Contractors who cut steel pipelines on site need a clean cut and a weld bevel in one lap. Where gas may remain, they can't use a flame or put electrical parts on the pipe. They need a hydraulic crawling pipe cutter and beveller: a cold-cutting machine that crawls round a fixed pipe with its tools, fed by the oil station they already own.

We are a specialist maker selling about 200 a year through dealers. Dealers must be able to service it with ordinary tools and catalogue bearings, seals and cutters. One hook must lift it level, with two people steadying it. It must not be able to travel while the cutter's oil is shut off. It must also do square cuts.

The factory cost should stay under €6,500, for a dealer price near €15,000. Our shop cuts, folds, welds, turns, mills, grinds and paints. Suppliers offer castings, forgings, mouldings, gears, springs, heat treatment, plating and hydraulics.

| Need | Target or limit |
|---|---|
| Pipe outside diameter | 168.3 to 1,829 mm |
| Wall | 5 to 16 mm |
| Bevel | 30° |
| Cutter spindle | 400 N m, 50 rpm |
| Travel on 660 mm pipe | 70 mm/min, 1,600 N m about the pipe axis |
| Oil station | 60 L/min, up to 150 bar, G1/2 ports |
| Mass | 150 kg at most |
| Size without hoses | 750 × 600 × 450 mm at most |
| Free space round a 660 mm pipe, hoses included | 550 mm at most |
| Lifting point | 2,600 N |
| Each hand-hold | 600 N |
| Surroundings | outdoors; rain, coolant, chips |

The designer's answer:

**Holding on and moving round**

The pipe range decides the layout. A split ring with its own track is stiff, but a plain 60 × 100 mm steel ring of 2 m diameter for the largest pipe weighs about 300 kg, twice the limit. So I want a short carriage held by something that adjusts in length. I choose a chain round the pipe.

The next question is what pulls. The travel target is 1,600 N m. At the chain's 337 mm radius that is 4.75 kN. With 10 kN in the chain, the four wheels on a 660 mm pipe press with about 14 kN in total, so at a friction of 0.13 driven wheels would pull only 1.9 kN. Instead the chain lies still on the pipe, and a sprocket hauls the carriage along it. The wheels run free.

The chain is a 12.7 mm pitch silent chain, 50.8 mm wide, in pinned sections. It passes under a flanged roller at each axle and over two 19-tooth sprockets, one driven and one an idler. The idler sits in a yoke, drawn back by an M16 stud and a nut over disc springs, which follow out-of-round pipe. Its stroke is 96 mm.

The axles bolt to the base at 100, 164 or 254 mm each side of the middle. Small pipe wedges the wheels apart: at 168.3 mm each carries (18.9 + 1.2) / (4 × cos 55°) = 8.8 kN. That calls for double-row bearings, 25 × 47 × 16, in 76 mm wheels, whose hardening isn't in the model yet. The drive's pull adds to that load; the bearings' static rating must be checked for both.

**A very slow drive**

The sprocket advances 241 mm a turn, so 70 mm/min is 0.29 rpm. An orbital motor runs well at about 420 rpm, so I need roughly 1,440 to 1. Two single-start worm stages (24 and 30 to 1) and a 2 to 1 duplex chain give exactly that. The chain also bridges the 150 mm from the gearbox's output shaft to the sprocket shaft. A planetary reducer would be more efficient, but it could be driven backwards on the falling half of the lap. Worm leads of 4.3° and 4.8° lock themselves.

The sprocket needs 4.75 kN × 38.6 mm = 183 N m. That is 0.13 N m at the motor before losses, and perhaps 1 N m after them. The motor is rated at 90 N m, because flow and speed choose it, not torque. A friction clutch therefore stands ahead of the worms. It is set to slip at 7 kN on the chain, or 2,360 N m about the pipe.

The sprocket overhangs its bearing. If the springs hold the idler side at 10 kN, the other run reaches 14.75 kN, and with the axles at the inner place the two load the shaft with 21.7 kN. At 43.5 mm that is 944 N m, or 356 MPa on 30 mm, and 390 MPa when the clutch slips. I take 42CrMo4 with an induction-hardened end. At 0.3 rpm it sees few cycles, but the notch at its 1 mm fillet isn't in these sums, so its fatigue life must be worked out. The inner bearing is spherical, since its seat and the outer one lie in two different welded plates.

**The cutting head**

The saw and the bevel cutter share one arbor, so one lap does both. For a square cut a collar takes the bevel cutter's place. A 160 mm saw at 400 N m pushes with 5 kN, and at 50 rpm it cuts at 25 m/min, which suits high-speed steel.

Spur gears would set the motor beside the spindle, pointing along the pipe and adding to the width. One worm stage, three starts to 25 teeth, lets the motor lie along the carriage. An 80 cm³ motor at 5 MPa gives 64 N m; times 8.33, at 75 % efficiency, that is 400 N m. Taper roller bearings carry the worm's 8 kN thrust and the overhung spindle. A relief valve at 7 MPa limits a pinched saw to about 550 N m.

The head slides 79 mm on four 20 mm rods in bronze bushes, moved by an M20 screw. The worst rod takes about 2.6 kN of side force; over its 175 mm length that is below 150 MPa. Springs round the rods push up with 615 N at full depth against a head of roughly 255 N, which takes up the screw's play until the saw pulls down harder than the 360 N between them. Near the top of the stroke they no longer carry the head, and the screw does.

The oil pan ends 59 mm below the spindle, so 21 mm of a 160 mm saw stays free below it. That is why the pan's floor is thin.

**Frame, oil and hoses**

At 200 a year a cast frame would need patterns and still need machining. I weld it from laser-cut S235: a 20 mm base and 10 mm walls, machined after welding. Gearcases and caps are milled or turned from 6061 to save mass. Both motors have the same SAE A flange and 25 mm shaft. The throated worm wheels, chains, clutch, valves and bearings are bought. These choices serve the cost aim.

A lifting eye stands between the inner walls over the estimated centre of mass. Two handles of 12 mm rod are welded to the rear slope.

One aluminium valve block sits on the front slope. The travel circuit takes its oil behind the cutter's shut-off valve, so closing that valve stops both. But travel branches off ahead of the cutter's speed valve, and with that one screwed right down the machine would drive a standing saw into the pipe. So I buy the speed valve with a fixed collar under its knob, which stops it at 28 L/min. The motors use about 35 and 22 L/min of the station's 60.

Ordinary braided hose needs bends of 130 mm and more, which would make tall loops. Compact SAE 100R17 allows 100 mm (DN12) and 73 mm (DN10) on the middle line. I lay it at 102 and 78 mm; the cutter hoses' bends at the ends of the head's stroke are still to be worked out.

**Building and servicing**

The order is: weld and machine the frame; fit the tensioner; lower in the finished travel gearbox; push the sprocket shaft through from the drive side. The reduction chain is riveted endless, because 1.5 mm beside it leaves no room for a joining link, so it goes in with the gearbox. The head is built, shimmed and filled on the bench, then lowered in complete, its nose passing down a 98 mm slot in the side. Top plates, valves, hoses, axles, guard and cutters follow. In service the cutters change behind a hinged lid, and each axle comes off with four screws.

**Against the brief**

- Pipe range: met at the small end, where the frame clears a 168.3 mm pipe by 8 mm. On 1,829 mm pipe the tensioner takes up about 36 mm, just what I allow for a two-pitch step, pinning slack and stretch. There is no reserve, so the large end isn't shown until the stretch is calculated; more would need a longer idler slot.
- Wall: met, with two sets of cutters, the larger not yet in the model. The 160 mm saw reaches 19.5 mm into a 660 mm pipe but 15.5 mm into the largest, and less on sizes just too small for a wider axle place. A 200 mm saw reaches about 21 mm at the worst size, near 430 mm.
- Bevel: met, 30°. Square cut: met.
- Spindle: 400 N m and 50 rpm by calculation. A 5 mm saw has little flank on its key, so the nut's clamping must carry the torque; its tightening torque is to be calculated, then tested. So is the head's warming, which I estimate at 45 K a lap; the largest pipe's 82-minute lap needs its own sum.
- Travel speed: met; 22 L/min gives about 72 mm/min.
- Travel torque: the gears give it; the sprocket shaft's life is to be worked out and the grip tested. Driving one way the chain needs a friction of 0.08 on the pipe, the other way 0.13, which is all I assumed for the wheels; that way needs a tighter chain or a lighter feed. Small pipe grips less and needs a lighter feed.
- Travel locked out with the cutter's oil off: met. The shut-off valve stops both, and the cutter's speed valve can't be screwed shut. At its stop the saw still turns at about 38 rpm, where full feed asks for 400 × 50 / 38 = 526 N m, just under the relief valve's 550. The stop costs the saw speeds below that; whether 28 L/min is enough to keep the saw cutting is to be tested. If not, the collar must be taller. A saw stalled on the relief valve doesn't stop travel: a valve that does so must be added.
- Oil station: flow and ports met. Pressure is to be proof-tested, since only 1.2 mm of metal lies between the cutter port's thread and the speed valve's seat.
- Mass: 120 kg by design; to be weighed.
- Size: met, about 670 × 525 × 365 mm with levers and the stud at their furthest.
- Free space: about 470 mm estimated with the head raised, but without the station's own hoses; to be tested with real hoses.
- Lifting point: met, 22 MPa in shear over the hole. How level the machine hangs is to be tested. Handles: met, 600 N × 110 mm / 4 gives 97 MPa. S235 yields at 235 MPa, or about 136 MPa in shear.
- Outdoors: sealed bearings, lip seals, wipers and paint; to be tested.
- No electrical parts on the pipe: met.
- Dealer service: met with standard bearings, seals and saws. Missed for the bevel cutter, which at 156 × 18 mm is made to order. A catalogue cutter of 100 mm would not reach past the oil pan, so I ask the buyer, before the head is released: may dealers draw the bevel cutters of both sets from our own stock? The worm wheels are special too, and so is the cutter's speed valve: a plain one fits in its place, but can be screwed shut, so the spare must have the collar.
- Cost: not costed, so the €6,500 isn't shown; it needs quotes and shop times.

design.py (build123d, millimetres) builds the pieces and their assembly, and ends with product, the parts list, where each made piece names the folder of its shop programs. Its other words: bodies: what moves as one, the first standing still; joins: how the copies of a body hold; joints: a tree, each at 0 in the pose drawn; stops: copies that meet at the end of a range; couples: gears, screws, belts and cables; springs: their two ends; cables: drawn only; order: each copy with the way it comes from, and how far; show: about six seconds of the product at work; stands: false if it is held, hung or bolted down; mounted: what a wall, door or bench holds; comes_out: pulls right out; in_place: wound, tied or threaded where it sits; yearly: how many are made in a year; spec: the ratings, loads, sizes and flows of such a product; drives: what moves each axis; tools: tool points with their payload. Part 1 of 4:

FILE: design.py
"""Chain-mounted hydraulic crawling pipe cutter and beveller.

Places on the machine are measured from the middle of the frame's underside: x along the pipe, with
the saw at -x, and the motors and valves at -y, the front. Places on the head are measured from its
spindle. The machine stands on its pipe with the front toward +x of the room.
"""
import math
from dataclasses import dataclass

from build123d import *


PX, NX, PY, NY, PZ, NZ = (1, 0, 0), (-1, 0, 0), (0, 1, 0), (0, -1, 0), (0, 0, 1), (0, 0, -1)
FOOT = (Align.CENTER, Align.CENTER, Align.MIN)
SLIP, RUN, PRESS = 0.04, 0.06, 0.04  # on the diameter: spigots, plain bearings, press fits
SEAT, CONE, DOWEL = 0.01, 0.03, 0.02  # tight on the diameter: k5 and N7 ball bearing seats, n6 seats of taper cones, holes for m6 dowels
LEAD_IN, END_PLAY, SHIM_T = 0.5, 0.2, 0.5  # shafts in ball bearings have end play; shims, picked at assembly, set opposed bearings and each worm wheel's throat
G14, G38, G12, UNF78 = 13.157, 16.662, 20.955, 22.225  # ISO 228 pipe threads G1/4, G3/8 and G1/2; 7/8-14 UNF
PITCH = {5: 0.8, 6: 1, 8: 1.25, 10: 1.5, 12: 1.75, 16: 2, 20: 2.5, 24: 2, G14: 1.337, G38: 1.337, G12: 1.814, UNF78: 1.814}
TAP_DRILL = {5: 4.2, 6: 5, 8: 6.8, 10: 8.5, 12: 10.2, 16: 14, 20: 17.5, 24: 22, G14: 11.8, G38: 15, G12: 19, UNF78: 20.5}
CLEAR = {5: 5.5, 6: 6.6, 8: 9, 10: 11, 12: 13.5}
SINK = {5: 10, 6: 11, 8: 15, 10: 18}  # counterbores for socket cap screws
DRILL_POINT = math.tan(math.radians(20)) / 2  # of a 140 degree drill, per mm of diameter
CORD, CORD_GROOVE, CORD_DEPTH = 1.5, 2, 1.15  # O-rings and their grooves
EDGE_BREAK = 0.3  # on the cut edges that a hand meets, by chamfer mill or by tumbling; drawn on the valve block only


@dataclass
class Turned:
    """A turned outline. outer, inner: (diameter, up to z) from z = start; grooves outside and recesses inside: (diameter, from z, to z)."""
    outer: list
    inner: list = ()
    grooves: list = ()
    start: float = 0
    edge: float = LEAD_IN
    recesses: list = ()

    @property
    def end(self):
        return self.outer[-1][1]

    @property
    def widest(self):
        return max(d for d, _ in self.outer)

    def corners(self):
        """(r, z) round the half section, every outside corner chamfered."""
        def stairs(steps):
            lows = [self.start, *(z for _, z in steps)]
            return [(d / 2, z) for (d, high), low in zip(steps, lows) for z in (low, high)]
        sharp = stairs(self.outer) + stairs(self.inner or [(0, self.end)])[::-1]
        points = []
        for k, here in enumerate(sharp):
            a, p, b = Vector(sharp[k - 1]), Vector(here), Vector(sharp[(k + 1) % len(sharp)])
            short = min((a - p).length, (b - p).length)
            size = short if short < 1 else min(self.edge, short / 2.5)
            if here[0] > 0 and size > 0.1 and (p - a).cross(b - p).Z > 0:
                points += [p + (a - p).normalized() * size, p + (b - p).normalized() * size]
            else:
                points.append(p)
        return list(dict.fromkeys((round(p.X, 4), round(p.Y, 4)) for p in points))

    def sketch(self):
        with BuildSketch(Plane.XZ) as half:
            Polygon(*self.corners(), align=None)
            for cuts, side in ((self.grooves, Align.MIN), (self.recesses, Align.MAX)):
                for d, low, high in cuts:
                    with Locations((d / 2, low)):
                        Rectangle(self.widest / 2, high - low, align=(side, Align.MIN), mode=Mode.SUBTRACT)
        return half.sketch


@dataclass
class WormSet:
    """A right-hand worm of form ZA to DIN 3975, and its throated wheel; the module is the axial one."""
    # The worm's flanks are polished after hardening, not ground
    module: float
    starts: int
    worm_d: float
    teeth: int
    wheel_d: float
    face: float
    length: float
    backlash: float

    def __post_init__(self):
        self.pitch, self.lead = math.pi * self.module, math.pi * self.module * self.starts
        self.centres = (self.worm_d + self.module * self.teeth) / 2
        self.tip, self.root = self.worm_d + 2 * self.module, self.worm_d - 2.5 * self.module
        self.floor = self.pitch / 2 + self.backlash - 2.5 * self.module * math.tan(math.radians(20))
        self.ratio = self.teeth / self.starts


def cord_groove(spigot, z):
    return spigot - 2 * CORD_DEPTH, z - CORD_GROOVE / 2, z + CORD_GROOVE / 2


def circle_of(d, count, first=45):
    return [(d / 2 * math.cos(a), d / 2 * math.sin(a)) for a in (math.radians(first + 360 * k / count) for k in range(count))]


# The pipe, and the machine's place on it
PIPE_D, PIPE_WALL, PIPE_ENDS, PIPE_Z = 660, 12, (-345, 400), 800
SADDLE_X, SADDLE_T, SADDLE_TOP, SADDLE_W = 260, 16, -45, (730, 960)  # its stand, set back to let the machine pass
WHEEL_D, AXLE_DROP = 76, 22
STATIONS = (100, 164, 254)  # axle places each side of the middle, for small, middle and large pipe
AXLE_Y = STATIONS[1]
PIPE_DROP = AXLE_DROP + math.sqrt(((PIPE_D + WHEEL_D) / 2) ** 2 - AXLE_Y ** 2)
FRAME_Z = PIPE_Z + PIPE_DROP

# Frame
HALF_W, HALF_L, BASE_T, PLATE_T = 185, 275, 20, 10
FRAME_H, END_H, WALL_X, BAY_X = 195, 95, 38, 112
NOSE_Y, DECK_T, DECK_R, WING_FROM = 265, 6, 8, 34
NOSE_H = END_H + HALF_L - NOSE_Y
CREST_Y = HALF_L - (FRAME_H - END_H)
CHEEK_Y, CHEEK_H, CHEEK_HOLE = -154, 52, 36  # the cheek is cut down for the motor's elbows; the sprocket's bolt goes in through its hole
HEAD_SLOT = 98  # between cheek and side plate: the head drops in complete
OIL_HOLE = (-180, 110, 9)  # y, z, diameter: for oiling the reduction chain
LUG_AT, LUG_T, LUG_R, LUG_HOLE = (-8, -31, 185), 6, 20, 22  # the lifting eye stands over the centre of mass
CHANNEL_W, CHANNEL_H, CHAIN_WINDOW = 62, 10, (45, 232)
BASE_WINDOW, BASE_WINDOW_Y = (105, 36), 209
DRAINS = [(x, y) for x in (-160, 160) for y in (-132, 132)]
WALL_WINDOWS = [(-26, 100, 28, 110), (130, 60, 150, 40), (-205, 62, 64, 44)]  # y, z, length, height
TOP_T, LID_T, TOP_Y, TOP_LIP = 10, 5, (-160, 170), 1.5
TOP_SCREW_Y, WALL_DOWEL_Y, SIDE_DOWEL_Y = (-145, -60, 75, 155), -102, 115
HANDLE_D, HANDLE_SPAN, HANDLE_H, HANDLE_R, HANDLE_V = 12, 110, 42, 20, 115

# Axles
AXLE_W, AXLE_H, AXLE_LET_IN, AXLE_ROUND = 40, 45, 3, 10
AXLE_L, AXLE_SLOT = HALF_W - CHANNEL_W / 2, AXLE_W + 0.1
AXLE_X, AXLE_BOLT_SPAN = HALF_W - AXLE_L / 2, 36
PIN_D, PIN_L, PIN_SEAT = 20, 100, 22  # hardened m6 dowels carry rollers and idler
WHEEL_BEARING = (25, 47, 16)  # 3005, two rows of balls: small pipe wedges the wheels apart
WHEEL_X = HALF_W + 2
WHEEL = Turned([(WHEEL_D, 20), (56, 22)], [(40, 2), (WHEEL_BEARING[1] - SEAT, 22)], recesses=[(49.5, 18, 19.85)], edge=1)  # a low hub backs the DIN 472 groove
WHEEL_PIN = Turned([(PIN_D + DOWEL, 0), (30, 4), (WHEEL_BEARING[0], 19.8)], start=-20)
WHEEL_WASHER = (9, 28, 3)  # ISO 7094
BUSH_D, BUSH_L, BUSH_BORE = 26, 54, 20.1  # the bore closes by 0.03 as the bush is pressed in, and then runs with 0.05 of play or more
BUSH = Turned([(BUSH_D + PRESS, BUSH_L / 2)], [(BUSH_BORE, BUSH_L / 2)], recesses=[(22, -4, 4)], start=-BUSH_L / 2)  # the recess holds grease
ROLLER_D, ROLLER_FLANGE = 40, 52
ROLLER = Turned([(ROLLER_FLANGE, 30.5)], [(BUSH_D, 30.5)], [(ROLLER_D, -26, 26)], start=-30.5)

# Silent chain and its sprockets
CHAIN_P, CHAIN_W, CHAIN_TOOTH, CHAIN_BACK = 12.7, 50.8, 7, 6.4  # CL08 inverted-tooth chain
LINK_ANGLE, LINK_FLANK = 60, 4.76  # GB/T 10855: between a link's two flanks, and from a pin to its flank
SPROCKET_Y, SPROCKET_Z = -107.5, 115  # leaves the reduction chain 0.8 of slack
SPROCKET_TEETH, SPROCKET_D, SPROCKET_W, SPROCKET_ROOT = 19, 76.1, 52, 3.4  # straight flanks and square tops to GB/T 10855
SPROCKET_HUB, GUIDE_GROOVE = 38, (58, -1.5, 1.5)  # the groove takes the chain's guide links
DRIVE_SPROCKET = Turned([(SPROCKET_D, SPROCKET_W / 2), (SPROCKET_HUB, 31)], [(30, 31)], [GUIDE_GROOVE], start=-SPROCKET_W / 2)
IDLER = Turned([(SPROCKET_HUB, -SPROCKET_W / 2), (SPROCKET_D, SPROCKET_W / 2), (SPROCKET_HUB, BUSH_L / 2)], [(BUSH_D, BUSH_L / 2)], [GUIDE_GROOVE], start=-BUSH_L / 2)
SHAFT_BEARING, COVER_BEARING = (30, 62, 25), (25, 52, 15)  # BS2-2206, which aligns itself in the welded frame; 6205
SPROCKET_SHAFT = Turned([(30 - 0.02, 31), (30 + SEAT, 31 + SHAFT_BEARING[2]), (34.5, 133), (35 - 0.02, 168.5), (42, 172), (32, 177), (25 + SEAT, 192)], start=-25.5)
SHAFT_FILLET, SHAFT_HARD = 1, (0, 75)  # the overhung end bends as it turns: its shoulder is rounded to the bearing's corner, and its skin hardened
SHAFT_KEYS = [(8, 7, 45, 2), (10, 8, 32, 150.5)]  # DIN 6885 A: width, height, length, middle
COVER_D, COVER_T, COVER_SPIGOT, COVER_PCD = 112, 14, 62, 80
BEARING_COVER = Turned([(COVER_SPIGOT - SLIP, 0), (COVER_D, COVER_T)], [(52, 7.5), (44, 9), (0, COVER_T)], start=-PLATE_T, edge=1)
FLANGE_SPIGOT, FLANGE_BOLTS, KEY_HOLE = 74, circle_of(90, 3), 15  # its bolts are reached through holes under the cover
BEARING_FLANGE = Turned([(FLANGE_SPIGOT - SLIP, 0), (106, 10)], [(54, -17), (62 - SEAT, 10)], start=-20)

# Tensioner
IDLER_Y, IDLER_RANGE = 66, (10, 106)  # at every axle place it takes up two pitches, the slack for pinning and the chain's stretch
YOKE_W, YOKE_GAP, YOKE_H, YOKE_THROAT, YOKE_BACK = 75, BUSH_L + 1, 40, 80, 18
YOKE_RAMP = 10  # the throat, chamfered below, clears the chain's run to the outer axle place
PIN_SCREW_X = (YOKE_W + YOKE_GAP) / 4  # a set screw in one cheek keeps the idler's pin, which slides in by hand
THRUST_Y, THRUST_T, THRUST_H, THRUST_NOTCH = 212, 20, 44, 10  # the block's top corners are notched for the deck
# 35 N m on the nut puts 10 kN into the chain; at the outer axle place half of that does
DISCS = (25.4, 50, 3, 4, 13.7)  # DIN 2093 springs: bore, outside, thickness, count, height at 10 kN; 16.4 free
NUT_FLOAT = 2.8  # the nut follows the springs right out before its circlip catches it
STUD_L, TENSION_AF = 130, 24  # stud DIN 976-1, class 8.8
TENSION_WINDOW = (60, 80, 30, 8)  # width, reach up the slope and down the leg, corner
TENSION_NUT = Turned([(25, THRUST_T + DISCS[4]), (40, 41), (28, 61)], [(16, 24), (17, 61)], [(23.9, -NUT_FLOAT - 1.5, -NUT_FLOAT)], start=-7)  # DIN 471 groove

# Travel drive
TRAVEL_Z, TRAVEL_FACE = 70, -188  # axis and flange of the travel motor
BRACKET_W, BRACKET_T, BRACKET_H, BRACKET_BOLT_SPAN = 120, 20, 104, 104
FIRST = WormSet(1.5, 1, 20, 24, 39.6, 12, 24, 0.1)
SECOND = WormSet(2.5, 1, 30, 30, 82, 22, 40, 0.12)
OUTPUT_Y, OUTPUT_Z = 42, 128
UPRIGHT_X, UPRIGHT_Y = BAY_X - FIRST.centres, OUTPUT_Y - SECOND.centres
CASE_X, CASE_Y, CASE_Z = (52, 132), (-46, 94), (BASE_T, 182)  # the idler's pin draws out behind it
CASE_BOLTS = [(66, 32), (66, 66), (122, -32), (122, 66)]
CAP_WINDOW_D = 64  # in the base, round the lower end cap
CASE_DOWELS, DOWEL_SLOT = [(122, 10), (122, 46)], (8, 6 + SLIP, 11)
INPUT_BEARING, UPRIGHT_BEARING, OUTPUT_BEARING, PINION_BEARING = (12, 32, 10), (17, 40, 12), (20, 42, 12), (25, 62, 17)  # 6201, 7203 B, 6004, 6305
INPUT_BEARING_Y, WHEEL_ROOM_D, WHEEL_ROOM_X = (-40, 12), 84, 70
INPUT_RELIEF, OUTPUT_RELIEF = 25, 34  # behind the inner rings
# The input worm's near bearing is pressed on at the bench. Its far journal is a sliding fit, so that the worm screws in and out and leaves that bearing in the case
INPUT_WORM = Turned([(12 - 0.02, -42), (12 + SEAT, -30), (16, UPRIGHT_Y - FIRST.length / 2), (FIRST.tip, UPRIGHT_Y + FIRST.length / 2), (16, 12), (12 - SEAT, 22)], start=-104)
INPUT_KEY = (4, 4, 18, -92)
INPUT_SCREWS, END_PCD, OUTPUT_PCD = circle_of(46, 3, 60), 52, 96
INPUT_CAP = Turned([(32 - SLIP, 0), (56, 10)], [(26, -4), (16, 3), (22, 10)], [cord_groove(32, -3)], start=END_PLAY - 6)
UPRIGHT_BEARING_Z = (26, 164)
UPRIGHT_WORM = Turned([(17 + SEAT, 38), (20 + PRESS, 80), (23, OUTPUT_Z - SECOND.length / 2), (SECOND.tip, OUTPUT_Z + SECOND.length / 2), (23, 164), (17 + SEAT, 176)], start=26)
UPRIGHT_KEY = (6, 6, 18, 69)
FIRST_WHEEL = Turned([(30, -FIRST.face / 2), (FIRST.wheel_d, FIRST.face / 2), (30, 10)], [(20, 10)], start=-12, edge=0.4)
END_CAP = Turned([(40 - SLIP, 0), (62, 6)], [(33, -4), (0, 6)], [cord_groove(40, -3)], start=SHIM_T - 6)
OUTPUT_SHAFT = Turned([(20 + SEAT, 69), (25 + PRESS, UPRIGHT_X + 18), (32, 112), (25 + SEAT, 142), (22 - 0.02, 173)], start=57)
OUTPUT_KEYS = [(8, 7, 28, 86), (6, 6, 28, 157.5)]
SECOND_WHEEL = Turned([(42, -SECOND.face / 2), (SECOND.wheel_d, SECOND.face / 2), (42, 18)], [(25, 18)], start=-12.5, edge=0.4)
OUTPUT_CAP = Turned([(WHEEL_ROOM_D - 0.1, 0), (108, 9)], [(PINION_BEARING[1], END_PLAY - 3), (53, -1), (32, 2), (40, 9)], [cord_groove(WHEEL_ROOM_D, -5)], start=-20)
CLUTCH_Y = (-164, -80)
REDUCTION_X, ROLLER_CHAIN, ROW_PITCH = 158, (8.51, 7.75, 11.8, 31), 13.92  # ISO 606 08B-2: roller, inner width, plate height, width
PINION_TEETH, CHAIN_WHEEL_TEETH, TOOTH_W = 12, 24, 7
ROWS_W, ROW_GAP = ROW_PITCH + TOOTH_W, ((TOOTH_W - ROW_PITCH) / 2, (ROW_PITCH - TOOTH_W) / 2)
PINION = Turned([(35, -ROWS_W / 2), (54, ROWS_W / 2), (35, 15)], [(22, 15)], [(35, *ROW_GAP)], start=-16)
CHAIN_WHEEL = Turned([(56, -ROWS_W / 2), (103, ROWS_W / 2)], [(35, ROWS_W / 2)], [(82, *ROW_GAP)], start=-24)
SET_SCREW_Z = -18.5  # the screw and its key pass beside the chain

# Orbital motors: SAE A two-bolt face, 25 mm shaft, G1/2 ports 36 apart; one body for both
MOTOR_SPIGOT, MOTOR_PCD, MOTOR_FLANGE_T, MOTOR_D, MOTOR_L = 82.55, 106.4, 14, 88, 128
MOTOR_SHAFT, MOTOR_PORTS, MOTOR_PORT_FACE = (25, 53), (30, 66), 48
MOTOR_GLAND = MOTOR_SPIGOT + 2 * CORD_DEPTH  # takes an O-ring round the spigot
MOTOR_BOLTS, MOTOR_KEY = circle_of(MOTOR_PCD, 2, 135), (8, 7, 32, 34)

# Cutter head
SPINDLE_Y, SPINDLE_Z, SPINDLE_RANGE = 8, 59, (39, 118)
CUTTER = WormSet(4, 3, 40, 25, 111, 32, 56, 0.15)
HEAD_W, HEAD_Y, HEAD_STEP, HEAD_TOP = 120, (-104, 112), 17, 77
HUMP_W, HUMP_Y, HUMP_TOP = 60, 68, 103  # over the worm; it rises through the top plate
SUMP_L, SUMP_Z, SUMP_W, SUMP_T = 130, -40, 86, 19
ROOM_W, ROOM_R, ROOM_TIERS, PAN_TIERS = 50, 11, [(114, 76), (88, 82), (76, 96.5)], [(110, 9), (56, 16.5)]  # round the wheel: length, depth from the joint
SUMP_CORD, SUMP_GROOVE, SUMP_LAND = 2, (2.5, 1.55), 3.5  # O-ring; width and depth of its groove; from the room to its middle
SUMP_SCREWS, SUMP_SINK, OIL_DRAIN, BREATHER = [(x, y) for x in (-36, 36) for y in (-48, 48)], 10, (0, 42), (0, -20)
ROD_SPAN, ROD_Y, ROD_SPIGOT, ROD_SEAT = 87, (-85, 94), 16, 5
RODS = [(side * ROD_SPAN / 2, y) for y in ROD_Y for side in (-1, 1)]
GUIDE_ROD = Turned([(ROD_SPIGOT, BASE_T + 1), (PIN_D, FRAME_H), (ROD_SPIGOT, FRAME_H + ROD_SEAT - 0.5)], start=5)  # bolted to the top plate, free to slide 1 in the base
# The guide bushes run on below the head, inside the springs; their ends stop the plunge on the base. An O-ring wipes at each end, with grease between
WIPER_Z = (-33, 57)
GUIDE_BUSH = Turned([(28, 0), (BUSH_D + PRESS, HEAD_TOP - HEAD_STEP)], [(BUSH_BORE, HEAD_TOP - HEAD_STEP)], start=BASE_T - SPINDLE_RANGE[0] - HEAD_STEP,
                    recesses=[(21.5, 4, 20), *((22.4, z - CORD_GROOVE / 2, z + CORD_GROOVE / 2) for z in WIPER_Z)])
LIFT_SPRING = (2.5, 33.5, 8, 128)  # wire, outside, active coils, free length
LIFT_FITTED = SPINDLE_Z + HEAD_STEP - BASE_T
SPINDLE_BEARING, WORM_BEARING = (40, 68, 19), (25, 52, 19.25)  # taper roller bearings 32008 and 32205 B
CAP_D, CAP_ROOM, CAP_PCD, CAP_RECESS, CAP_T = 94, 95, 80, 9, 16
REAR_CAP = Turned([(68 - SLIP, 0), (CAP_D, CAP_RECESS)], [(60, -3), (0, CAP_RECESS)], [cord_groove(68, -3)], start=SHIM_T - 6)
FRONT_CAP = Turned([(68 - SLIP, 0), (CAP_D, CAP_T)], [(60, -2), (46, CAP_T - 8), (55, CAP_T)], [cord_groove(68, -3)], start=SHIM_T - 6)
# The bevel cutter stands inboard of the saw, and bevels the pipe that carries the machine. For a square cut the collar takes its place, and the nut's
# sleeve passes over the arbor onto the saw. The pair drawn is for walls to 16; a saw of 200 with a bevel cutter of 196 x 24 cuts walls of 25 on every pipe
# from 153 to 1829, with the two axles at unlike places on the sizes in between. That pair goes on without the collar; a narrower cutter of 196 would
# meet the rear wheel at the inner axle place.
ARBOR_D, ARBOR_Z, SAW, BEVEL = 32, 90, (160, 5, 40), (156, 18, 20, 30)  # diameter, width, teeth, bevel
SAW_Z, NUT_Z, ARBOR_THREAD, ARBOR_AF = ARBOR_Z + BEVEL[1], ARBOR_Z + 2 * BEVEL[1] + SAW[1], 24, 36
COLLAR = Turned([(50, BEVEL[1])], [(ARBOR_D, BEVEL[1])])
ARBOR_NUT = Turned([(50, 21), (42, 33)], [(38, 17), (ARBOR_THREAD, 33)])
SPINDLE = Turned([(40 + CONE, -25.5), (42 - 0.02, 22), (50, 35), (40 + CONE, 56), (40 - 0.02, ARBOR_Z), (ARBOR_D - 0.02, NUT_Z - 2), (ARBOR_THREAD, NUT_Z + 34)],
                 grooves=[(21, NUT_Z - 2, NUT_Z + 2)], start=-45)
WHEEL_KEY, ARBOR_KEY, ARBOR_KEY_FIT = (12, 8, 40, 0), (8, 7, 36, ARBOR_Z + 19.5), (5, 0.8)  # ISO 240: 27 over the arbor's seat, 34.8 over the cutter's keyway
WORM_WHEEL = Turned([(60, -CUTTER.face / 2), (CUTTER.wheel_d, CUTTER.face / 2), (60, 22)], [(42, 22)], start=-22, edge=0.4)
SPINDLE_SPACER = Turned([(50, 4)], [(42.2, 4)])
WORM_BEARING_Y, WORM_BORE, WORM_WAY = 35, 50, 55  # the bore between the two seats, and the way in to the rear one
WORM_END = WORM_BEARING_Y + WORM_BEARING[2]
WORM_SHOULDER = 33  # backs the cones of the 32205 B outside their corners; the thread runs out through it
CUTTER_WORM = Turned([(25 - 0.02, -WORM_END), (25 + CONE, -WORM_BEARING_Y), (WORM_SHOULDER, -CUTTER.length / 2), (CUTTER.tip, CUTTER.length / 2),
                      (WORM_SHOULDER, WORM_BEARING_Y), (25 + CONE, WORM_END)], start=-94)
WORM_KEY = (8, 7, 28, -78)
COUPLING = Turned([(38, -62)], [(25, -62)], start=-136)
WORM_SPIGOT, WORM_GROOVE = WORM_BEARING[1] - 0.1, cord_groove(WORM_BEARING[1], -3)
# The plug's O-ring passes the circlip's groove untouched in the wider way, and a cone to ISO 3601-2 then leads it into the seat
PLUG_RING_Z, PLUG_LEAD, PLUG_LEAD_ANGLE = 2, 2.5, 20
PLUG_MOUTH_Y, PLUG_MOUTH_D = WORM_END + 6, WORM_BEARING[1] + 2 * PLUG_LEAD * math.tan(math.radians(PLUG_LEAD_ANGLE))
WORM_PLUG = Turned([(WORM_SPIGOT, 6.5), (WORM_WAY - 0.1, 8)], [(42, 1.5), (0, 8)], [cord_groove(WORM_BEARING[1], PLUG_RING_Z)], edge=0.3)
PLUG_CLIP = (58, 2.15)  # DIN 472 groove
ADAPTER_W, ADAPTER_T, ADAPTER_CORNER, ADAPTER_BORE, ADAPTER_SEAT = 100, 45, 12, 40, 22
ADAPTER_SPIGOT, FACE_SCREWS = -HEAD_Y[0] - WORM_END - SHIM_T, [(x, y) for x in (-22, 22) for y in (-25, 25)]
NUT_Y, NUT_SEAT, NUT_SCREWS = ROD_Y[1], 28, circle_of(40, 2, 0)  # the depth screw stands between the rear rods
DEPTH_NUT = Turned([(52, 0), (NUT_SEAT - SLIP, 25)], [(20, 25)], start=-8)
SCREW_END = SPINDLE_RANGE[0] + HEAD_STEP + DEPTH_NUT.start - 2
TOP_Z = FRAME_H + TOP_T
SQUARE_AF, SQUARE_L = 14, 18
DEPTH_SCREW = Turned([(20, 178), (20 - RUN, TOP_Z + 2), (36, TOP_Z + 10), (20 - RUN, TOP_Z + 30), (18.5, TOP_Z + 30 + SQUARE_L)], grooves=[(16, 173, 178)], start=SCREW_END)
BRIDGE, BRIDGE_BOSS, COLLAR_ROOM, LOCK_Z = (112, 44, 16), (40, 28), (38, 12 + END_PLAY), 21  # the screw's housing is bolted to the rear rods

# Guard, for saws to 200
GUARD_R, GUARD_T, GUARD_W, GUARD_SKIRT, LID_GAP = 110, 4, 88, 25, 0.5  # the shut lid covers the arbor and its nut
GUARD_NOTCH = (13, 17)  # height and depth: clears the wheels at the inner axle place
GUARD_X = -HEAD_W / 2 - CAP_T
HINGE_Z, HINGE_REACH, HINGE_HOLE, HINGE_BLOCK = GUARD_R + 13, 21, 6.2, (24, 50, 22)  # length, width, height
EAR_H, EAR_R, EAR_GAP = 20, 4, HINGE_BLOCK[1] + 0.2
CATCH_W, CATCH_REACH, CATCH_NUT = 18, 18, (14, 6.5)  # a thumb screw in the skirt enters a tab of the lid; DIN 929: across flats, height
CATCH_X, CATCH_Y = LID_GAP + GUARD_T - GUARD_R, CATCH_W / 2 - GUARD_SKIRT
NOZZLE_ANGLE, NOZZLE_THREAD, NOZZLE_NUT = 50, (10, 1), (17, 8)

# Valve block: u along x, v up the slope
BLOCK_U, BLOCK_V, BLOCK_W, BLOCK_ON_DECK = (-30, 166), 105, 60, 20
CROSS, HIGH, LOW = 41.5, 38, 16  # the levels of the drillings
TANK_V, PRESSURE_V, FEED_V = 16, 54, 86  # the three galleries along u
RETURN_U, SUPPLY_U, CUTTER_U, STOP_U, TRAVEL_U, WORK_U = -10, 22, 47, 84, 134, 150
WORK_PORTS = [(32, LOW), (46, HIGH)]  # v and w of the travel motor's two ports
BLOCK_SCREW = 6
BLOCK_BOLTS = [(u, v) for u in (8, 112) for v in (35, 70)]
STOP_VALVE, STOP_V = (40, 60, 42), 70  # width, length, height; middle
REVERSER, REVERSER_AT = (46, 58, 30), (142, 31)
STOP_SCREWS = [(u, v) for u in (-15, 15) for v in (-25, 25)]
REVERSER_SCREWS = [(u, v) for u in (-18, 18) for v in (-24, 24)]
STOP_PORTS = [(0, v - STOP_V) for v in (PRESSURE_V, FEED_V)]
REVERSER_PORTS = [(u - REVERSER_AT[0], v - REVERSER_AT[1]) for u, v in ((TRAVEL_U, TANK_V), (TRAVEL_U, WORK_PORTS[1][0]), *((WORK_U, v) for v, _ in WORK_PORTS))]
STOP_RING, REVERSER_RING, FACE_SQUEEZE = (14, 2), (9, 1.5), 0.75  # O-rings under the two valves: bore, cord; their recesses' share of the cord
PORT_DEPTH, STUD_DEPTH = {G12: 13, G38: 11, G14: 11, UNF78: 12}, {G12: 14, G14: 12}  # ISO 1179 ports and studs
BONDED_SEAL = {G12: (21.5, 28.6, 2.5), G14: (13.7, 20.6, 2)}
# SAE size 10 two-way cavity, 7/8-14 UNF: diameter and depth of the O-ring's mouth, the side port's room and the bored seat of the nose
CAVITY_MOUTH, CAVITY_ROOM, CAVITY_SEAT = (23.9, 3.2), (TAP_DRILL[UNF78], 25), (15.875, 33.3)
CAVITY_LEAD = 17.3  # where a 60 degree cone begins that leads the nose's O-ring in, past the side port
HEAD_RING, NOSE_RING, NOSE_RING_Z = (20, 2.5), (13, 1.8), -29.6

# Hoses to SAE 100R17, sizes -8 and -6: DN, outside diameter, least radius on the inside of a bend
CUTTER_HOSE, TRAVEL_HOSE = (12, 20, 90), (10, 16, 65)
CUTTER_BEND, TRAVEL_BEND = 102, 78  # as laid, on the middle line; the loops are opened to what the hose allows
GUARD_WIRE, GUARD_TURNS, GUARD_PITCH, GUARD_FROM = 1.6, 57, 6, 66


# ---------------------------------------------------------------- features
def seat(origin, z_dir=PZ, x_dir=None):
    """A place: z along z_dir; x along x_dir, or else along X, or along Y where z_dir is along X."""
    return Location(Plane(origin, x_dir or (PY if z_dir[0] else PX), z_dir))


def spread(place, points):
    return [place * Pos(*p) for p in points]


def sunk(*corners):
    """Cuts a hole of these (diameter, depth) corners down from each current location."""
    points = [(0, 0), *((d / 2, -depth) for d, depth in corners)]
    points += [(0, points[-1][1])] if points[-1][0] else []
    add(Solid.revolve(Plane.XZ * Face(Wire.make_polygon(points)), 360, Axis.Z), mode=Mode.SUBTRACT)


def drilled(d, depth):
    sunk((d, 0), (d, depth), (0, depth + d * DRILL_POINT))


def bored(d, depth, point=False):
    """A seat with a lead-in."""
    sunk((d + 2 * LEAD_IN, 0), (d, LEAD_IN), (d, depth), (0, depth + d * DRILL_POINT * point))


def tapped(d, depth):
    core, deep = TAP_DRILL[d], depth + round(3 * PITCH[d])
    sunk((d, 0), (d, depth), (core, depth), (core, deep), (0, deep + core * DRILL_POINT))


def through(d, depth):
    sunk((d, 0), (d, depth))


def counterbored(d, head, depth):
    sunk((SINK[d], 0), (SINK[d], head), (CLEAR[d], head), (CLEAR[d], depth))


def key_fit(key):
    """The depth of a key's seat and the play over it, to DIN 6885 but on the arbor."""
    return ARBOR_KEY_FIT if key == ARBOR_KEY else ({4: 2.5, 6: 3.5, 7: 4, 8: 5}[key[1]], 0.2)


def key_seat(key, shaft_d, angle=0):
    """The place of a key on a shaft along z: on the floor of its seat, lying along its own x."""
    return Rot(0, 0, angle) * seat((shaft_d / 2 - key_fit(key)[0], 0, key[3]), PX, PZ)


def cut_key_seat(key, shaft_d, angle=0):
    with BuildSketch(Plane(key_seat(key, shaft_d, angle))) as slot:
        SlotOverall(key[2], key[0])
    extrude(slot.sketch, key[1], mode=Mode.SUBTRACT)


def keyway_reach(key, bore):
    depth, play = key_fit(key)
    return bore / 2 - depth + key[1] + play


def cut_keyway(key, bore, angles=(0,)):
    for angle in angles:
        Box(keyway_reach(key, bore), key[0], 400, rotation=(0, 0, angle), align=(Align.MIN, Align.CENTER, Align.CENTER), mode=Mode.SUBTRACT)


def polar(r, a):
    return Vector(r * math.cos(a), r * math.sin(a))


def worm_gap(pair, z):
    """The section at z of the gap that the worm's hob leaves on +x of its wheel."""
    reach, rolling = pair.worm_d / 2 + 1.2 * pair.module, pair.centres - pair.worm_d / 2
    root = pair.centres - math.sqrt(reach ** 2 - z ** 2) + 0.02

    def flank(radius, side):
        inmost, angles = math.hypot(pair.centres - radius, z), []
        for r in (inmost + (reach - inmost) * (k / 40) ** 2 for k in range(41)):
            x = min(pair.centres - math.sqrt(r ** 2 - z ** 2), radius)
            y = side * (pair.pitch / 4 + pair.backlash / 2 + (pair.worm_d / 2 - r) * math.tan(math.radians(20))) + pair.lead * math.asin(z / r) / math.tau
            angles.append(side * y / rolling + abs(math.acos(x / radius) - math.sqrt(radius ** 2 - x ** 2) / rolling))
        return polar(radius, side * max(angles)) + Vector(0, 0, z)
    left, right = ([flank(root + (pair.wheel_d / 2 + 0.5 - root) * (k / 8) ** 1.4, side) for k in range(9)] for side in (-1, 1))
    spline = lambda points: Edge.make_spline(points, parameters=[k / 8 for k in range(9)])
    return Wire([Edge.make_line(right[0], left[0]), spline(left), Edge.make_line(left[-1], right[-1]), spline(right[::-1])])


def worm_wheel(outline, pair, key, angles=(0,)):
    """A throated wheel with a tooth on +x."""
    gap = Solid.make_loft([worm_gap(pair, (pair.face / 2 + 0.1) * k / 4) for k in range(-4, 5)])
    with BuildPart() as wheel:
        revolve(outline.sketch(), Axis.Z)
        Torus(pair.centres, pair.worm_d / 2 - pair.module, mode=Mode.SUBTRACT)
        with PolarLocations(0, pair.teeth, 180 / pair.teeth):
            add(gap, mode=Mode.SUBTRACT)
        cut_keyway(key, outline.inner[0][0], angles)
    return wheel.part


def cut_worm_thread(pair, middle):
    """Right-hand grooves, one of them on +x at z = middle."""
    top = pair.tip / 2 + 0.3
    mouth = pair.floor + 2 * (top - pair.root / 2) * math.tan(math.radians(20))
    corners = [(pair.root / 2, 0, -pair.floor / 2), (top, 0, -mouth / 2), (top, 0, mouth / 2), (pair.root / 2, 0, pair.floor / 2)]
    turn = Solid.sweep(Face(Wire.make_polygon(corners)), Wire([Edge.make_helix(pair.lead, pair.lead, pair.worm_d / 2)]), is_frenet=True)
    reach = math.ceil(pair.length / 2 / pair.pitch + 0.5)
    for k in range(-reach - pair.starts, reach + 1):
        add(Pos(0, 0, middle + k * pair.pitch) * turn, mode=Mode.SUBTRACT)


def roller_pitch_radius(teeth):
    return CHAIN_P / 2 / math.sin(math.pi / teeth)


def tooth_gap(root, seat_r, flank, length):
    """A sprocket's gap on +x, round at the root, with straight flanks at this angle: root, radius, and the foot and head of one flank."""
    foot = Vector(root + seat_r * (1 - math.sin(flank)), seat_r * math.cos(flank))
    return root, seat_r, foot, foot + polar(length, flank)


def roller_gap(teeth):
    seat_r = ROLLER_CHAIN[0] / 2 + 0.1  # ISO 606
    return tooth_gap(roller_pitch_radius(teeth) - seat_r, seat_r, math.radians(28), 6.5)


def silent_gap(teeth):
    """The flanks of the two links that meet at a pin both lie against it."""
    flank = math.radians(LINK_ANGLE / 2 - 180 / teeth)
    return tooth_gap(roller_pitch_radius(teeth) - (LINK_FLANK - SPROCKET_ROOT) / math.sin(flank) - SPROCKET_ROOT, SPROCKET_ROOT, flank, 6.5)


def sprocket(outline, teeth, form, width):
    root, _, foot, head = form(teeth)
    with BuildSketch(Plane.XY.offset(-width / 2)) as gap:
        with BuildLine():
            ThreePointArc(foot, (root, 0), (foot.X, -foot.Y))
            Polyline(foot, head, (head.X, -head.Y), (foot.X, -foot.Y))
        make_face()
    with BuildPart() as wheel:
        revolve(outline.sketch(), Axis.Z)
        with PolarLocations(0, teeth):
            add(Solid.extrude(gap.sketch.face(), (0, 0, width)), mode=Mode.SUBTRACT)
    return wheel.part


def chain_pins(wheels, first):
    """Pins of a closed chain round wheels (y, z, radius, length of one turn); a negative radius lies outside the loop.
    One pin stands at the angle `first` on the first wheel. Gives each pin's point and heading."""
    pairs = list(zip(wheels, wheels[1:] + wheels[:1]))
    ways = [math.atan2(b[1] - a[1], b[0] - a[0]) + math.asin((a[2] - b[2]) / math.dist(a[:2], b[:2])) for a, b in pairs]
    on = lambda wheel, way: Vector(wheel[:2]) + polar(wheel[2], way - math.pi / 2)
    runs = []
    for k, (a, b) in enumerate(pairs):
        hand = math.copysign(1, a[2])
        wrap = hand * (hand * (ways[k] - ways[k - 1]) % math.tau)
        runs.append((abs(wrap) / math.tau * a[3], lambda t, a=a, w=ways[k - 1], wrap=wrap: (on(a, w + wrap * t), w + wrap * t)))
        p, q = on(a, ways[k]), on(b, ways[k])
        runs.append(((q - p).length, lambda t, p=p, q=q, w=ways[k]: (p + (q - p) * t, w)))
    total = sum(length for length, _ in runs)
    count = 2 * round(total / CHAIN_P / 2)
    stretch = 1 + (count * CHAIN_P - total) / sum(length for length, _ in runs[1::2])  # the straight runs take the slack
    runs[1::2] = [(length * stretch, point) for length, point in runs[1::2]]
    start = (math.radians(first + 90) - ways[-1]) % math.tau / math.tau * wheels[0][3]
    pins = []
    for k in range(count):
        s = (start + k * CHAIN_P) % (count * CHAIN_P)
        for length, point in runs:
            if s <= length:
                pins.append(point(s / length))
                break
            s -= length
    return pins


def pin_angle(pins, y, z, toward):
    """The angle about (y, z) of the pin that lies nearest to a point on that wheel's wrap."""
    p = min((p for p, _ in pins), key=lambda p: (p - Vector(toward)).length)
    return math.degrees(math.atan2(p.Y - z, p.X - y))


SPROCKET_R, ROLLER_R, WRAP_R = roller_pitch_radius(SPROCKET_TEETH), ROLLER_D / 2 + CHAIN_BACK, PIPE_D / 2 + CHAIN_TOOTH
REDUCTION_PINS = chain_pins([(y, z, roller_pitch_radius(n), n * CHAIN_P) for y, z, n in
                             ((OUTPUT_Y, OUTPUT_Z, PINION_TEETH), (SPROCKET_Y, SPROCKET_Z, CHAIN_WHEEL_TEETH))], 0)
SHAFT_TURN = pin_angle(REDUCTION_PINS, SPROCKET_Y, SPROCKET_Z, (SPROCKET_Y - 50, SPROCKET_Z)) - 6 * 360 / CHAIN_WHEEL_TEETH
WRAP_PINS = chain_pins([(SPROCKET_Y, SPROCKET_Z, SPROCKET_R, SPROCKET_TEETH * CHAIN_P), (-AXLE_Y, -AXLE_DROP, -ROLLER_R, math.tau * ROLLER_R),
                        (0, -PIPE_DROP, WRAP_R, math.tau * WRAP_R), (AXLE_Y, -AXLE_DROP, -ROLLER_R, math.tau * ROLLER_R),
                        (IDLER_Y, SPROCKET_Z, SPROCKET_R, SPROCKET_TEETH * CHAIN_P)], SHAFT_TURN + 2 * 360 / SPROCKET_TEETH)
IDLER_TURN = pin_angle(WRAP_PINS, IDLER_Y, SPROCKET_Z, (IDLER_Y + 27, SPROCKET_Z + 27))


# ---------------------------------------------------------------- frame
AXLE_HOLES = [(side * AXLE_X + k * AXLE_BOLT_SPAN / 2, end * y) for side in (-1, 1) for k in (-1, 1) for end in (-1, 1) for y in STATIONS]
ROD_HOLES = [(-BAY_X + x, SPINDLE_Y + y) for x, y in RODS]
BRACKET_BOLTS = [(BAY_X + k * BRACKET_BOLT_SPAN / 2, TRAVEL_FACE + BRACKET_T / 2) for k in (-1, 1)]
DEPTH_AT = (-BAY_X, SPINDLE_Y + NUT_Y)


def base_outline():
    with BuildSketch() as plan:
        Rectangle(2 * HALF_W, 2 * HALF_L)
        with Locations((-BAY_X - 20, SPINDLE_Y)):
            RectangleRounded(HEAD_W + 46, SUMP_L + 4, 1.5, mode=Mode.SUBTRACT)  # the head passes here
        fillet(plan.vertices().filter_by(lambda corner: abs(corner.X) == HALF_W), 0.5)
        with GridLocations(0, sum(CHAIN_WINDOW), 1, 2):
            RectangleRounded(CHANNEL_W - 6, CHAIN_WINDOW[1] - CHAIN_WINDOW[0], 2, mode=Mode.SUBTRACT)
        with GridLocations(2 * BAY_X, 2 * BASE_WINDOW_Y, 2, 2):
            RectangleRounded(*BASE_WINDOW, 10, mode=Mode.SUBTRACT)
        with Locations((UPRIGHT_X, UPRIGHT_Y)):
            Circle(CAP_WINDOW_D / 2, mode=Mode.SUBTRACT)
    return plan.sketch


def make_base_plate():
    with BuildPart() as base:
        extrude(base_outline(), BASE_T)
        Box(CHANNEL_W, 2 * HALF_L, CHANNEL_H, align=FOOT, mode=Mode.SUBTRACT)
        with Locations(*((0, end * y) for y in STATIONS for end in (-1, 1))):
            Box(2 * HALF_W, AXLE_SLOT, AXLE_LET_IN, align=FOOT, mode=Mode.SUBTRACT)
        with Locations(*spread(Pos(0, 0, BASE_T), AXLE_HOLES)):
            through(10, BASE_T)
        with Locations(*spread(Pos(0, 0, BASE_T), ROD_HOLES)):
            bored(ROD_SPIGOT + SLIP, BASE_T)
        with Locations(*spread(Pos(0, 0, BASE_T), CASE_DOWELS)):
            bored(6 - DOWEL, BASE_T)
        with Locations(*spread(Pos(0, 0, BASE_T), DRAINS)):
            through(CLEAR[6], BASE_T)
        with Locations(*(seat((x, y, 0), NZ) for x, y in CASE_BOLTS + BRACKET_BOLTS)):
            counterbored(8, 12, BASE_T)
    return base.part


def tap_top_edge(places=TOP_SCREW_Y):
    with Locations(*(seat((y, FRAME_H, PLATE_T / 2), PY) for y in places)):
        tapped(5, 14)


def ream_top_edge(y):
    with Locations(seat((y, FRAME_H, PLATE_T / 2), PY)):
        bored(5 - DOWEL, 13, point=True)


def cutter_side_outline():
    edge = SPINDLE_Y + HEAD_SLOT / 2
    with BuildSketch() as side:
        Polygon((edge, BASE_T), (HALF_L, BASE_T), (HALF_L, END_H), (CREST_Y, FRAME_H), (edge, FRAME_H), align=None)
    return side.sketch


def make_cutter_side_plate():
    with BuildPart() as side:
        extrude(cutter_side_outline(), PLATE_T)
        tap_top_edge(TOP_SCREW_Y[2:])
        ream_top_edge(SIDE_DOWEL_Y)
    return side.part


def cheek_outline():
    edge = SPINDLE_Y - HEAD_SLOT / 2
    with BuildSketch() as side:
        Polygon((-HALF_L, BASE_T), (edge, BASE_T), (edge, FRAME_H), (CHEEK_Y, FRAME_H), (CHEEK_Y, CHEEK_H), (-HALF_L, CHEEK_H), align=None)
        fillet(side.vertices().sort_by_distance((CHEEK_Y, CHEEK_H))[0], 10)
        with Locations((SPROCKET_Y, SPROCKET_Z)):
            Circle(CHEEK_HOLE / 2, mode=Mode.SUBTRACT)
    return side.sketch


def make_cutter_cheek():
    with BuildPart() as side:
        extrude(cheek_outline(), PLATE_T)
        tap_top_edge(TOP_SCREW_Y[:2])
    return side.part


def drive_side_outline():
    with BuildSketch() as side:
        Polygon((-HALF_L, BASE_T), (HALF_L, BASE_T), (HALF_L, END_H), (CREST_Y, FRAME_H), (-CREST_Y, FRAME_H), (-HALF_L, END_H), align=None)
        with Locations((-HALF_L, TRAVEL_Z)):  # the travel motor comes out through this notch with its elbows on
            SlotCenterToCenter(2 * (HALF_L + TRAVEL_FACE - MOTOR_PORTS[0]), 33, mode=Mode.SUBTRACT)
        with Locations(OIL_HOLE[:2]):
            Circle(OIL_HOLE[2] / 2, mode=Mode.SUBTRACT)
        with Locations(*spread(Pos(SPROCKET_Y, SPROCKET_Z), FLANGE_BOLTS)):
            Circle(KEY_HOLE / 2, mode=Mode.SUBTRACT)
    return side.sketch


def make_drive_side_plate():
    with BuildPart() as side:
        extrude(drive_side_outline(), PLATE_T)
        with Locations((SPROCKET_Y, SPROCKET_Z, PLATE_T)):
            bored(COVER_SPIGOT, PLATE_T)
            with Locations(*circle_of(COVER_PCD, 6, 15)):
                through(8, PLATE_T)
        tap_top_edge()
    return side.part


def wall_outline(window=0):
    """An inner wall; its ends lie against the insides of the two decks."""
    under, corner = DECK_T * math.sqrt(2), DECK_T * math.tan(math.radians(22.5))
    knees = [(HALF_L - DECK_T, END_H - corner), (DECK_T - NOSE_Y, NOSE_H - corner)]
    with BuildSketch() as wall:
        Polygon((knees[1][0], BASE_T), (knees[0][0], BASE_T), knees[0], (CREST_Y - under, FRAME_H), (under - CREST_Y, FRAME_H), knees[1], align=None)
        fillet([wall.vertices().sort_by_distance(knee)[0] for knee in knees], DECK_R + 4)
        with Locations((sum(IDLER_RANGE) / 2, SPROCKET_Z)):
            SlotCenterToCenter(IDLER_RANGE[1] - IDLER_RANGE[0], PIN_D + 0.5, mode=Mode.SUBTRACT)
        for y, z, length, height in WALL_WINDOWS:
            with Locations((y, z)):
                RectangleRounded(length, height, 12, mode=Mode.SUBTRACT)
        if window:
            with Locations((SPROCKET_Y, SPROCKET_Z)):
                Circle(window / 2, mode=Mode.SUBTRACT)
    return wall.sketch


def cutter_wall_outline():
    return wall_outline(SPROCKET_D + 10)  # the drive sprocket goes in through this window


def make_cutter_wall():
    with BuildPart() as wall:
        extrude(cutter_wall_outline(), PLATE_T)
        tap_top_edge()
        ream_top_edge(WALL_DOWEL_Y)
    return wall.part


def make_drive_wall():
    with BuildPart() as wall:
        extrude(wall_outline(), PLATE_T)
        with Locations((SPROCKET_Y, SPROCKET_Z, PLATE_T)):
            bored(FLANGE_SPIGOT, PLATE_T)
            with Locations(*FLANGE_BOLTS):
                through(8, PLATE_T)
        tap_top_edge()
    return wall.part


def deck_section(knee_h, x):
    """A deck seen from the side: the slope along +y with its outer face on z = 0, the leg folded down 45 degrees."""
    slope, leg = (FRAME_H - knee_h) * math.sqrt(2), polar(knee_h - BASE_T, math.radians(225))
    inner = Vector(DECK_T * math.tan(math.radians(22.5)), -DECK_T)
    with BuildSketch(Plane.YZ.offset(x)) as section:
        Polygon((0, 0), leg, leg + polar(DECK_T, math.radians(-45)), inner, (slope, -DECK_T), (slope, 0), align=None)
        fillet(section.vertices().sort_by_distance((0, 0))[0], DECK_R + DECK_T)
        fillet(section.vertices().sort_by_distance(inner)[0], DECK_R)
    return section.sketch


def make_front_deck():
    nose = WALL_X + PLATE_T
    with BuildPart() as deck:
        extrude(deck_section(NOSE_H, -nose), 2 * nose)
        with Locations((nose, WING_FROM, -DECK_T)):
            Box(HALF_W - PLATE_T - nose, (FRAME_H - NOSE_H) * math.sqrt(2) - WING_FROM, DECK_T, align=Align.MIN)
        with Locations(*spread(Pos(0, BLOCK_ON_DECK), BLOCK_BOLTS)):
            through(BLOCK_SCREW, DECK_T)
    return deck.part

def make_rear_deck():
    with BuildPart() as deck:
        extrude(deck_section(END_H, PLATE_T - HALF_W), 2 * (HALF_W - PLATE_T))
        for face, reach in ((Plane.XY, TENSION_WINDOW[1]), (Plane((0, 0, 0), NX, (0, -1, 1)), TENSION_WINDOW[2])):
            with BuildSketch(face) as window:
                Rectangle(TENSION_WINDOW[0], reach, align=(Align.CENTER, Align.MIN))
                fillet(window.vertices().group_by(Axis.Y)[-1], TENSION_WINDOW[3])
            extrude(amount=-DECK_T - 3, mode=Mode.SUBTRACT)
    return deck.part


def make_handle():
    half = HANDLE_SPAN / 2
    with BuildPart() as handle:
        with BuildLine():
            FilletPolyline((-half, 0, 0), (-half, 0, HANDLE_H), (half, 0, HANDLE_H), (half, 0, 0), radius=HANDLE_R)
        with BuildSketch():
            with Locations((-half, 0)):
                Circle(HANDLE_D / 2)
        sweep()
    return handle.part


def make_thrust_block():
    with BuildPart() as block:
        with BuildSketch():
            Rectangle(2 * WALL_X, THRUST_H)
            with Locations((-WALL_X, -THRUST_H / 2), (WALL_X, -THRUST_H / 2)):
                RectangleRounded(2 * THRUST_NOTCH, 2 * THRUST_NOTCH, 2, mode=Mode.SUBTRACT)
            Circle(TENSION_NUT.outer[0][0] / 2 + 0.25, mode=Mode.SUBTRACT)
        extrude(amount=THRUST_T)
    return block.part


def make_lifting_lug():
    with BuildPart() as lug:
        with BuildSketch():
            with Locations((-LUG_AT[0], -LUG_R)):
                Rectangle(2 * WALL_X, FRAME_H - 2 - LUG_AT[2] + LUG_R, align=(Align.CENTER, Align.MIN))
            with Locations((0, 1)):
                Circle(LUG_R)
            Circle(LUG_HOLE / 2, mode=Mode.SUBTRACT)
        extrude(amount=LUG_T)
    return lug.part


def top_screws(side, places=TOP_SCREW_Y):
    return [(side * x, y) for x in (WALL_X + PLATE_T / 2, HALF_W - PLATE_T / 2) for y in places]


# They take the cutter's side force from the tops of the guide rods, and are reamed once the head runs freely from stop to stop
TOP_DOWELS = [top_screws(-1, [y])[k] for k, y in enumerate((WALL_DOWEL_Y, SIDE_DOWEL_Y))]


def top_outline(side):
    with BuildSketch() as plan:
        with Locations((side * (HALF_W + WALL_X) / 2, sum(TOP_Y) / 2)):
            RectangleRounded(HALF_W - WALL_X + 2 * TOP_LIP, TOP_Y[1] - TOP_Y[0], 3)
        if side < 0:
            for width, end in ((ADAPTER_W + 8, HEAD_Y[0]), (HUMP_W + 2, HUMP_Y)):  # the motor and the worm's hump rise here
                with Locations((-BAY_X, SPINDLE_Y + end + 2)):
                    RectangleRounded(width, HALF_L, 1.5, align=(Align.CENTER, Align.MAX), mode=Mode.SUBTRACT)
            with Locations((-HALF_W, CHEEK_Y)):  # and its elbows here
                Rectangle(BAY_X, HALF_L, align=(Align.CENTER, Align.MAX), mode=Mode.SUBTRACT)
            with Locations(DEPTH_AT):
                Circle(11, mode=Mode.SUBTRACT)
    return plan.sketch


def make_top_plate():
    with BuildPart() as plate:
        extrude(top_outline(-1), TOP_T)
        with Locations(*spread(Pos(0, 0, TOP_T), top_screws(-1))):
            through(CLEAR[5], TOP_T)
        with Locations(*(seat((x, y, 0), NZ) for x, y in TOP_DOWELS)):
            bored(5 + DOWEL, TOP_T)
        with Locations(*(seat((x, y, 0), NZ) for x, y in ROD_HOLES)):
            bored(ROD_SPIGOT + SLIP, ROD_SEAT)
            through(CLEAR[10], TOP_T)
    return plate.part


def make_drive_cover():
    with BuildPart() as cover:
        extrude(top_outline(1), LID_T)
        with Locations(*spread(Pos(0, 0, LID_T), top_screws(1))):
            through(CLEAR[5], LID_T)
    return cover.part


# ---------------------------------------------------------------- axles and tensioner
def make_axle_block():
    top = AXLE_DROP + AXLE_LET_IN
    with BuildPart() as block:
        with Locations((0, 0, top - AXLE_H)):
            Box(AXLE_L, AXLE_W, AXLE_H, align=FOOT)
        fillet(block.edges().filter_by(Axis.X).group_by(Axis.Z)[0], AXLE_ROUND)
        with Locations(seat((AXLE_L / 2, 0, 0), PX), seat((-AXLE_L / 2, 0, 0), NX)):
            bored(PIN_D - DOWEL, PIN_SEAT)
        with Locations(*(seat((k * AXLE_BOLT_SPAN / 2, 0, top - AXLE_H), NZ) for k in (-1, 1))):
            counterbored(10, 11, AXLE_H)
    return block.part


def revolved(outline):
    with BuildPart() as piece:
        revolve(outline.sketch(), Axis.Z)
    return piece.part


def make_wheel():
    return revolved(WHEEL)


def make_wheel_pin():
    with BuildPart() as pin:
        revolve(WHEEL_PIN.sketch(), Axis.Z)
        with Locations((0, 0, WHEEL_PIN.end)):
            tapped(8, 16)
    return pin.part


def make_chain_roller():
    return revolved(ROLLER)


def make_bush():
    return revolved(BUSH)


def make_drive_sprocket():
    with BuildPart() as wheel:
        add(sprocket(DRIVE_SPROCKET, SPROCKET_TEETH, silent_gap, SPROCKET_W))
        cut_keyway(SHAFT_KEYS[0], 30)
    return wheel.part


def make_idler_sprocket():
    return sprocket(IDLER, SPROCKET_TEETH, silent_gap, SPROCKET_W)


def yoke_throat():
    with BuildSketch() as throat:
        with Locations((0, YOKE_THROAT)):
            RectangleRounded(YOKE_GAP, YOKE_THROAT + YOKE_H / 2 + 8, 7, align=(Align.CENTER, Align.MAX))
    return throat.sketch


def make_yoke():
    with BuildPart() as yoke:
        with BuildSketch(Plane.XY.offset(-YOKE_H / 2)):
            with Locations((0, -YOKE_H / 2)):
                Rectangle(YOKE_W, YOKE_H / 2 + YOKE_THROAT + YOKE_BACK, align=(Align.CENTER, Align.MIN))
            add(yoke_throat(), mode=Mode.SUBTRACT)
        extrude(amount=YOKE_H)
        with BuildSketch(Plane.YZ):
            with Locations((YOKE_THROAT + YOKE_RAMP, -YOKE_H / 2)):
                Polygon((0, 0), (-YOKE_H / 2, YOKE_H / 2), (-YOKE_H / 2, 0), align=None)
        extrude(amount=YOKE_GAP / 2, both=True, mode=Mode.SUBTRACT)
        with Locations(seat((YOKE_W / 2, 0, 0), PX)):
            bored(PIN_D + SLIP, YOKE_W)
        with Locations((PIN_SCREW_X, 0, YOKE_H / 2)):
            through(5, YOKE_H / 2)
        with Locations(seat((0, YOKE_THROAT + YOKE_BACK, 0), PY)):
            through(16, YOKE_BACK)
        with Locations((0, YOKE_THROAT + YOKE_BACK / 2, YOKE_H / 2)):
            through(6, YOKE_H / 2)  # a set screw locks the stud
    return yoke.part


def make_tension_stud():
    return revolved(Turned([(16, 0)], start=-STUD_L, edge=1))


def sleeve_nut(outline, af):
    """Its last step is a hexagon."""
    with BuildPart() as nut:
        revolve(outline.sketch(), Axis.Z)
        with BuildSketch(Plane.XY.offset(outline.outer[-2][1])):
            Circle(af)
            RegularPolygon(af / 2, 6, major_radius=False, mode=Mode.SUBTRACT)
        extrude(amount=outline.end, mode=Mode.SUBTRACT)
    return nut.part


def make_tension_nut():
    return sleeve_nut(TENSION_NUT, TENSION_AF)


# ---------------------------------------------------------------- travel drive
def make_sprocket_shaft():
    with BuildPart() as shaft:
        revolve(SPROCKET_SHAFT.sketch(), Axis.Z)
        shoulder = SPROCKET_SHAFT.outer[1][1]
        fillet(shaft.edges().filter_by(GeomType.CIRCLE).filter_by_position(Axis.Z, shoulder - 0.1, shoulder + 0.1).sort_by(SortBy.RADIUS)[0], SHAFT_FILLET)
        cut_key_seat(SHAFT_KEYS[0], 30)
        cut_key_seat(SHAFT_KEYS[1], 35)
        with Locations(seat((0, 0, SPROCKET_SHAFT.start), NZ)):
            tapped(10, 20)
    return shaft.part


def cap(outline, points, screw, head=0):
    with BuildPart() as piece:
        revolve(outline.sketch(), Axis.Z)
        with Locations(*spread(Pos(0, 0, outline.end), points)):
            counterbored(screw, head, outline.end) if head else through(CLEAR[screw], outline.end)
    return piece.part


def make_bearing_cover():
    return cap(BEARING_COVER, circle_of(COVER_PCD, 6, 15), 8, 4)


def make_bearing_flange():
    return cap(BEARING_FLANGE, FLANGE_BOLTS, 8)


def make_chain_pinion():
    with BuildPart() as wheel:
        add(sprocket(PINION, PINION_TEETH, roller_gap, ROWS_W))
        cut_keyway(OUTPUT_KEYS[1], PINION.inner[0][0])
        with Locations(seat((0, 0, 0), PY)):
            through(5, PINION.grooves[0][0] / 2)  # set screw between the rows
    return wheel.part


def make_chain_wheel():
    with BuildPart() as wheel:
        add(sprocket(CHAIN_WHEEL, CHAIN_WHEEL_TEETH, roller_gap, ROWS_W))
        cut_keyway(SHAFT_KEYS[1], CHAIN_WHEEL.inner[0][0])
        with Locations(seat((0, 0, SET_SCREW_Z), NX)):
            through(6, 30)  # set screw over the key
    return wheel.part


def make_motor_bracket():
    foot = BASE_T - TRAVEL_Z
    with BuildPart() as bracket:
        with BuildSketch(Plane.XY.offset(-BRACKET_T)) as face:
            with Locations((0, foot)):
                Rectangle(BRACKET_W, BRACKET_H, align=(Align.CENTER, Align.MIN))
            fillet(face.vertices().group_by(Axis.Y)[-1], 12)
        extrude(amount=BRACKET_T)
        bored(MOTOR_SPIGOT, BRACKET_T)  # SAE A
        with Locations(*MOTOR_BOLTS):
            through(12, BRACKET_T)
        with Locations(*(seat((k * BRACKET_BOLT_SPAN / 2, foot, -BRACKET_T / 2), NY) for k in (-1, 1))):
            tapped(8, 14)
    return bracket.part


INPUT_FACE = seat((BAY_X, CASE_Y[0], TRAVEL_Z), NY)
OUTPUT_FACE = seat((CASE_X[1], OUTPUT_Y, OUTPUT_Z), PX)
END_FACES = [seat((UPRIGHT_X, UPRIGHT_Y, z), way) for z, way in zip(CASE_Z, (NZ, PZ))]
TRAVEL_FILLER = (100, OUTPUT_Y)


def make_travel_case():
    with BuildPart() as case:
        with Locations((CASE_X[0], CASE_Y[0], CASE_Z[0])):
            Box(*(high - low for low, high in (CASE_X, CASE_Y, CASE_Z)), align=Align.MIN)
        with Locations(OUTPUT_FACE):
            bored(WHEEL_ROOM_D, CASE_X[1] - WHEEL_ROOM_X)
            with Locations((0, 0, WHEEL_ROOM_X - CASE_X[1])):
                bored(OUTPUT_BEARING[1], WHEEL_ROOM_X - OUTPUT_SHAFT.start)
                through(OUTPUT_RELIEF, WHEEL_ROOM_X - OUTPUT_SHAFT.start + 1)
            with Locations(*circle_of(OUTPUT_PCD, 4)):
                tapped(6, 15)
        with Locations(INPUT_FACE):
            bored(INPUT_BEARING[1], INPUT_WORM.end - CASE_Y[0])
            through(INPUT_RELIEF, INPUT_WORM.end - CASE_Y[0] + 2)
            with Locations(*INPUT_SCREWS):
                tapped(5, 8)
        with Locations(*END_FACES):
            bored(UPRIGHT_BEARING[1], CASE_Z[1] - CASE_Z[0])
            with Locations(*circle_of(END_PCD, 4)):
                tapped(5, 12)
        with Locations(*(seat((x, y, BASE_T), NZ) for x, y in CASE_BOLTS)):
            tapped(8, 15)
        with Locations(seat((*CASE_DOWELS[0], BASE_T), NZ)):
            bored(6 + DOWEL, 13, point=True)
        with BuildSketch(Plane.XY.offset(BASE_T)):
            with Locations(CASE_DOWELS[1]):
                SlotOverall(*DOWEL_SLOT[:2], rotation=90)
        extrude(amount=DOWEL_SLOT[2], mode=Mode.SUBTRACT)
        with Locations((*TRAVEL_FILLER, CASE_Z[1])):
            through(G14, 14)
    return case.part


def worm_shaft(outline, pair, middle, key, key_d):
    with BuildPart() as worm:
        revolve(outline.sketch(), Axis.Z)
        cut_worm_thread(pair, middle)
        cut_key_seat(key, key_d)
    return worm.part


def make_input_worm():
    return worm_shaft(INPUT_WORM, FIRST, UPRIGHT_Y, INPUT_KEY, 12)


def make_upright_worm():
    return worm_shaft(UPRIGHT_WORM, SECOND, OUTPUT_Z, UPRIGHT_KEY, 20)


def make_output_shaft():
    with BuildPart() as shaft:
        revolve(OUTPUT_SHAFT.sketch(), Axis.Z)
        cut_key_seat(OUTPUT_KEYS[0], 25)
        cut_key_seat(OUTPUT_KEYS[1], 22)
    return shaft.part


def make_input_cap():
    return cap(INPUT_CAP, INPUT_SCREWS, 5)


def make_end_cap():
    return cap(END_CAP, circle_of(END_PCD, 4), 5)


def make_output_cap():
    return cap(OUTPUT_CAP, circle_of(OUTPUT_PCD, 4), 6, 6)
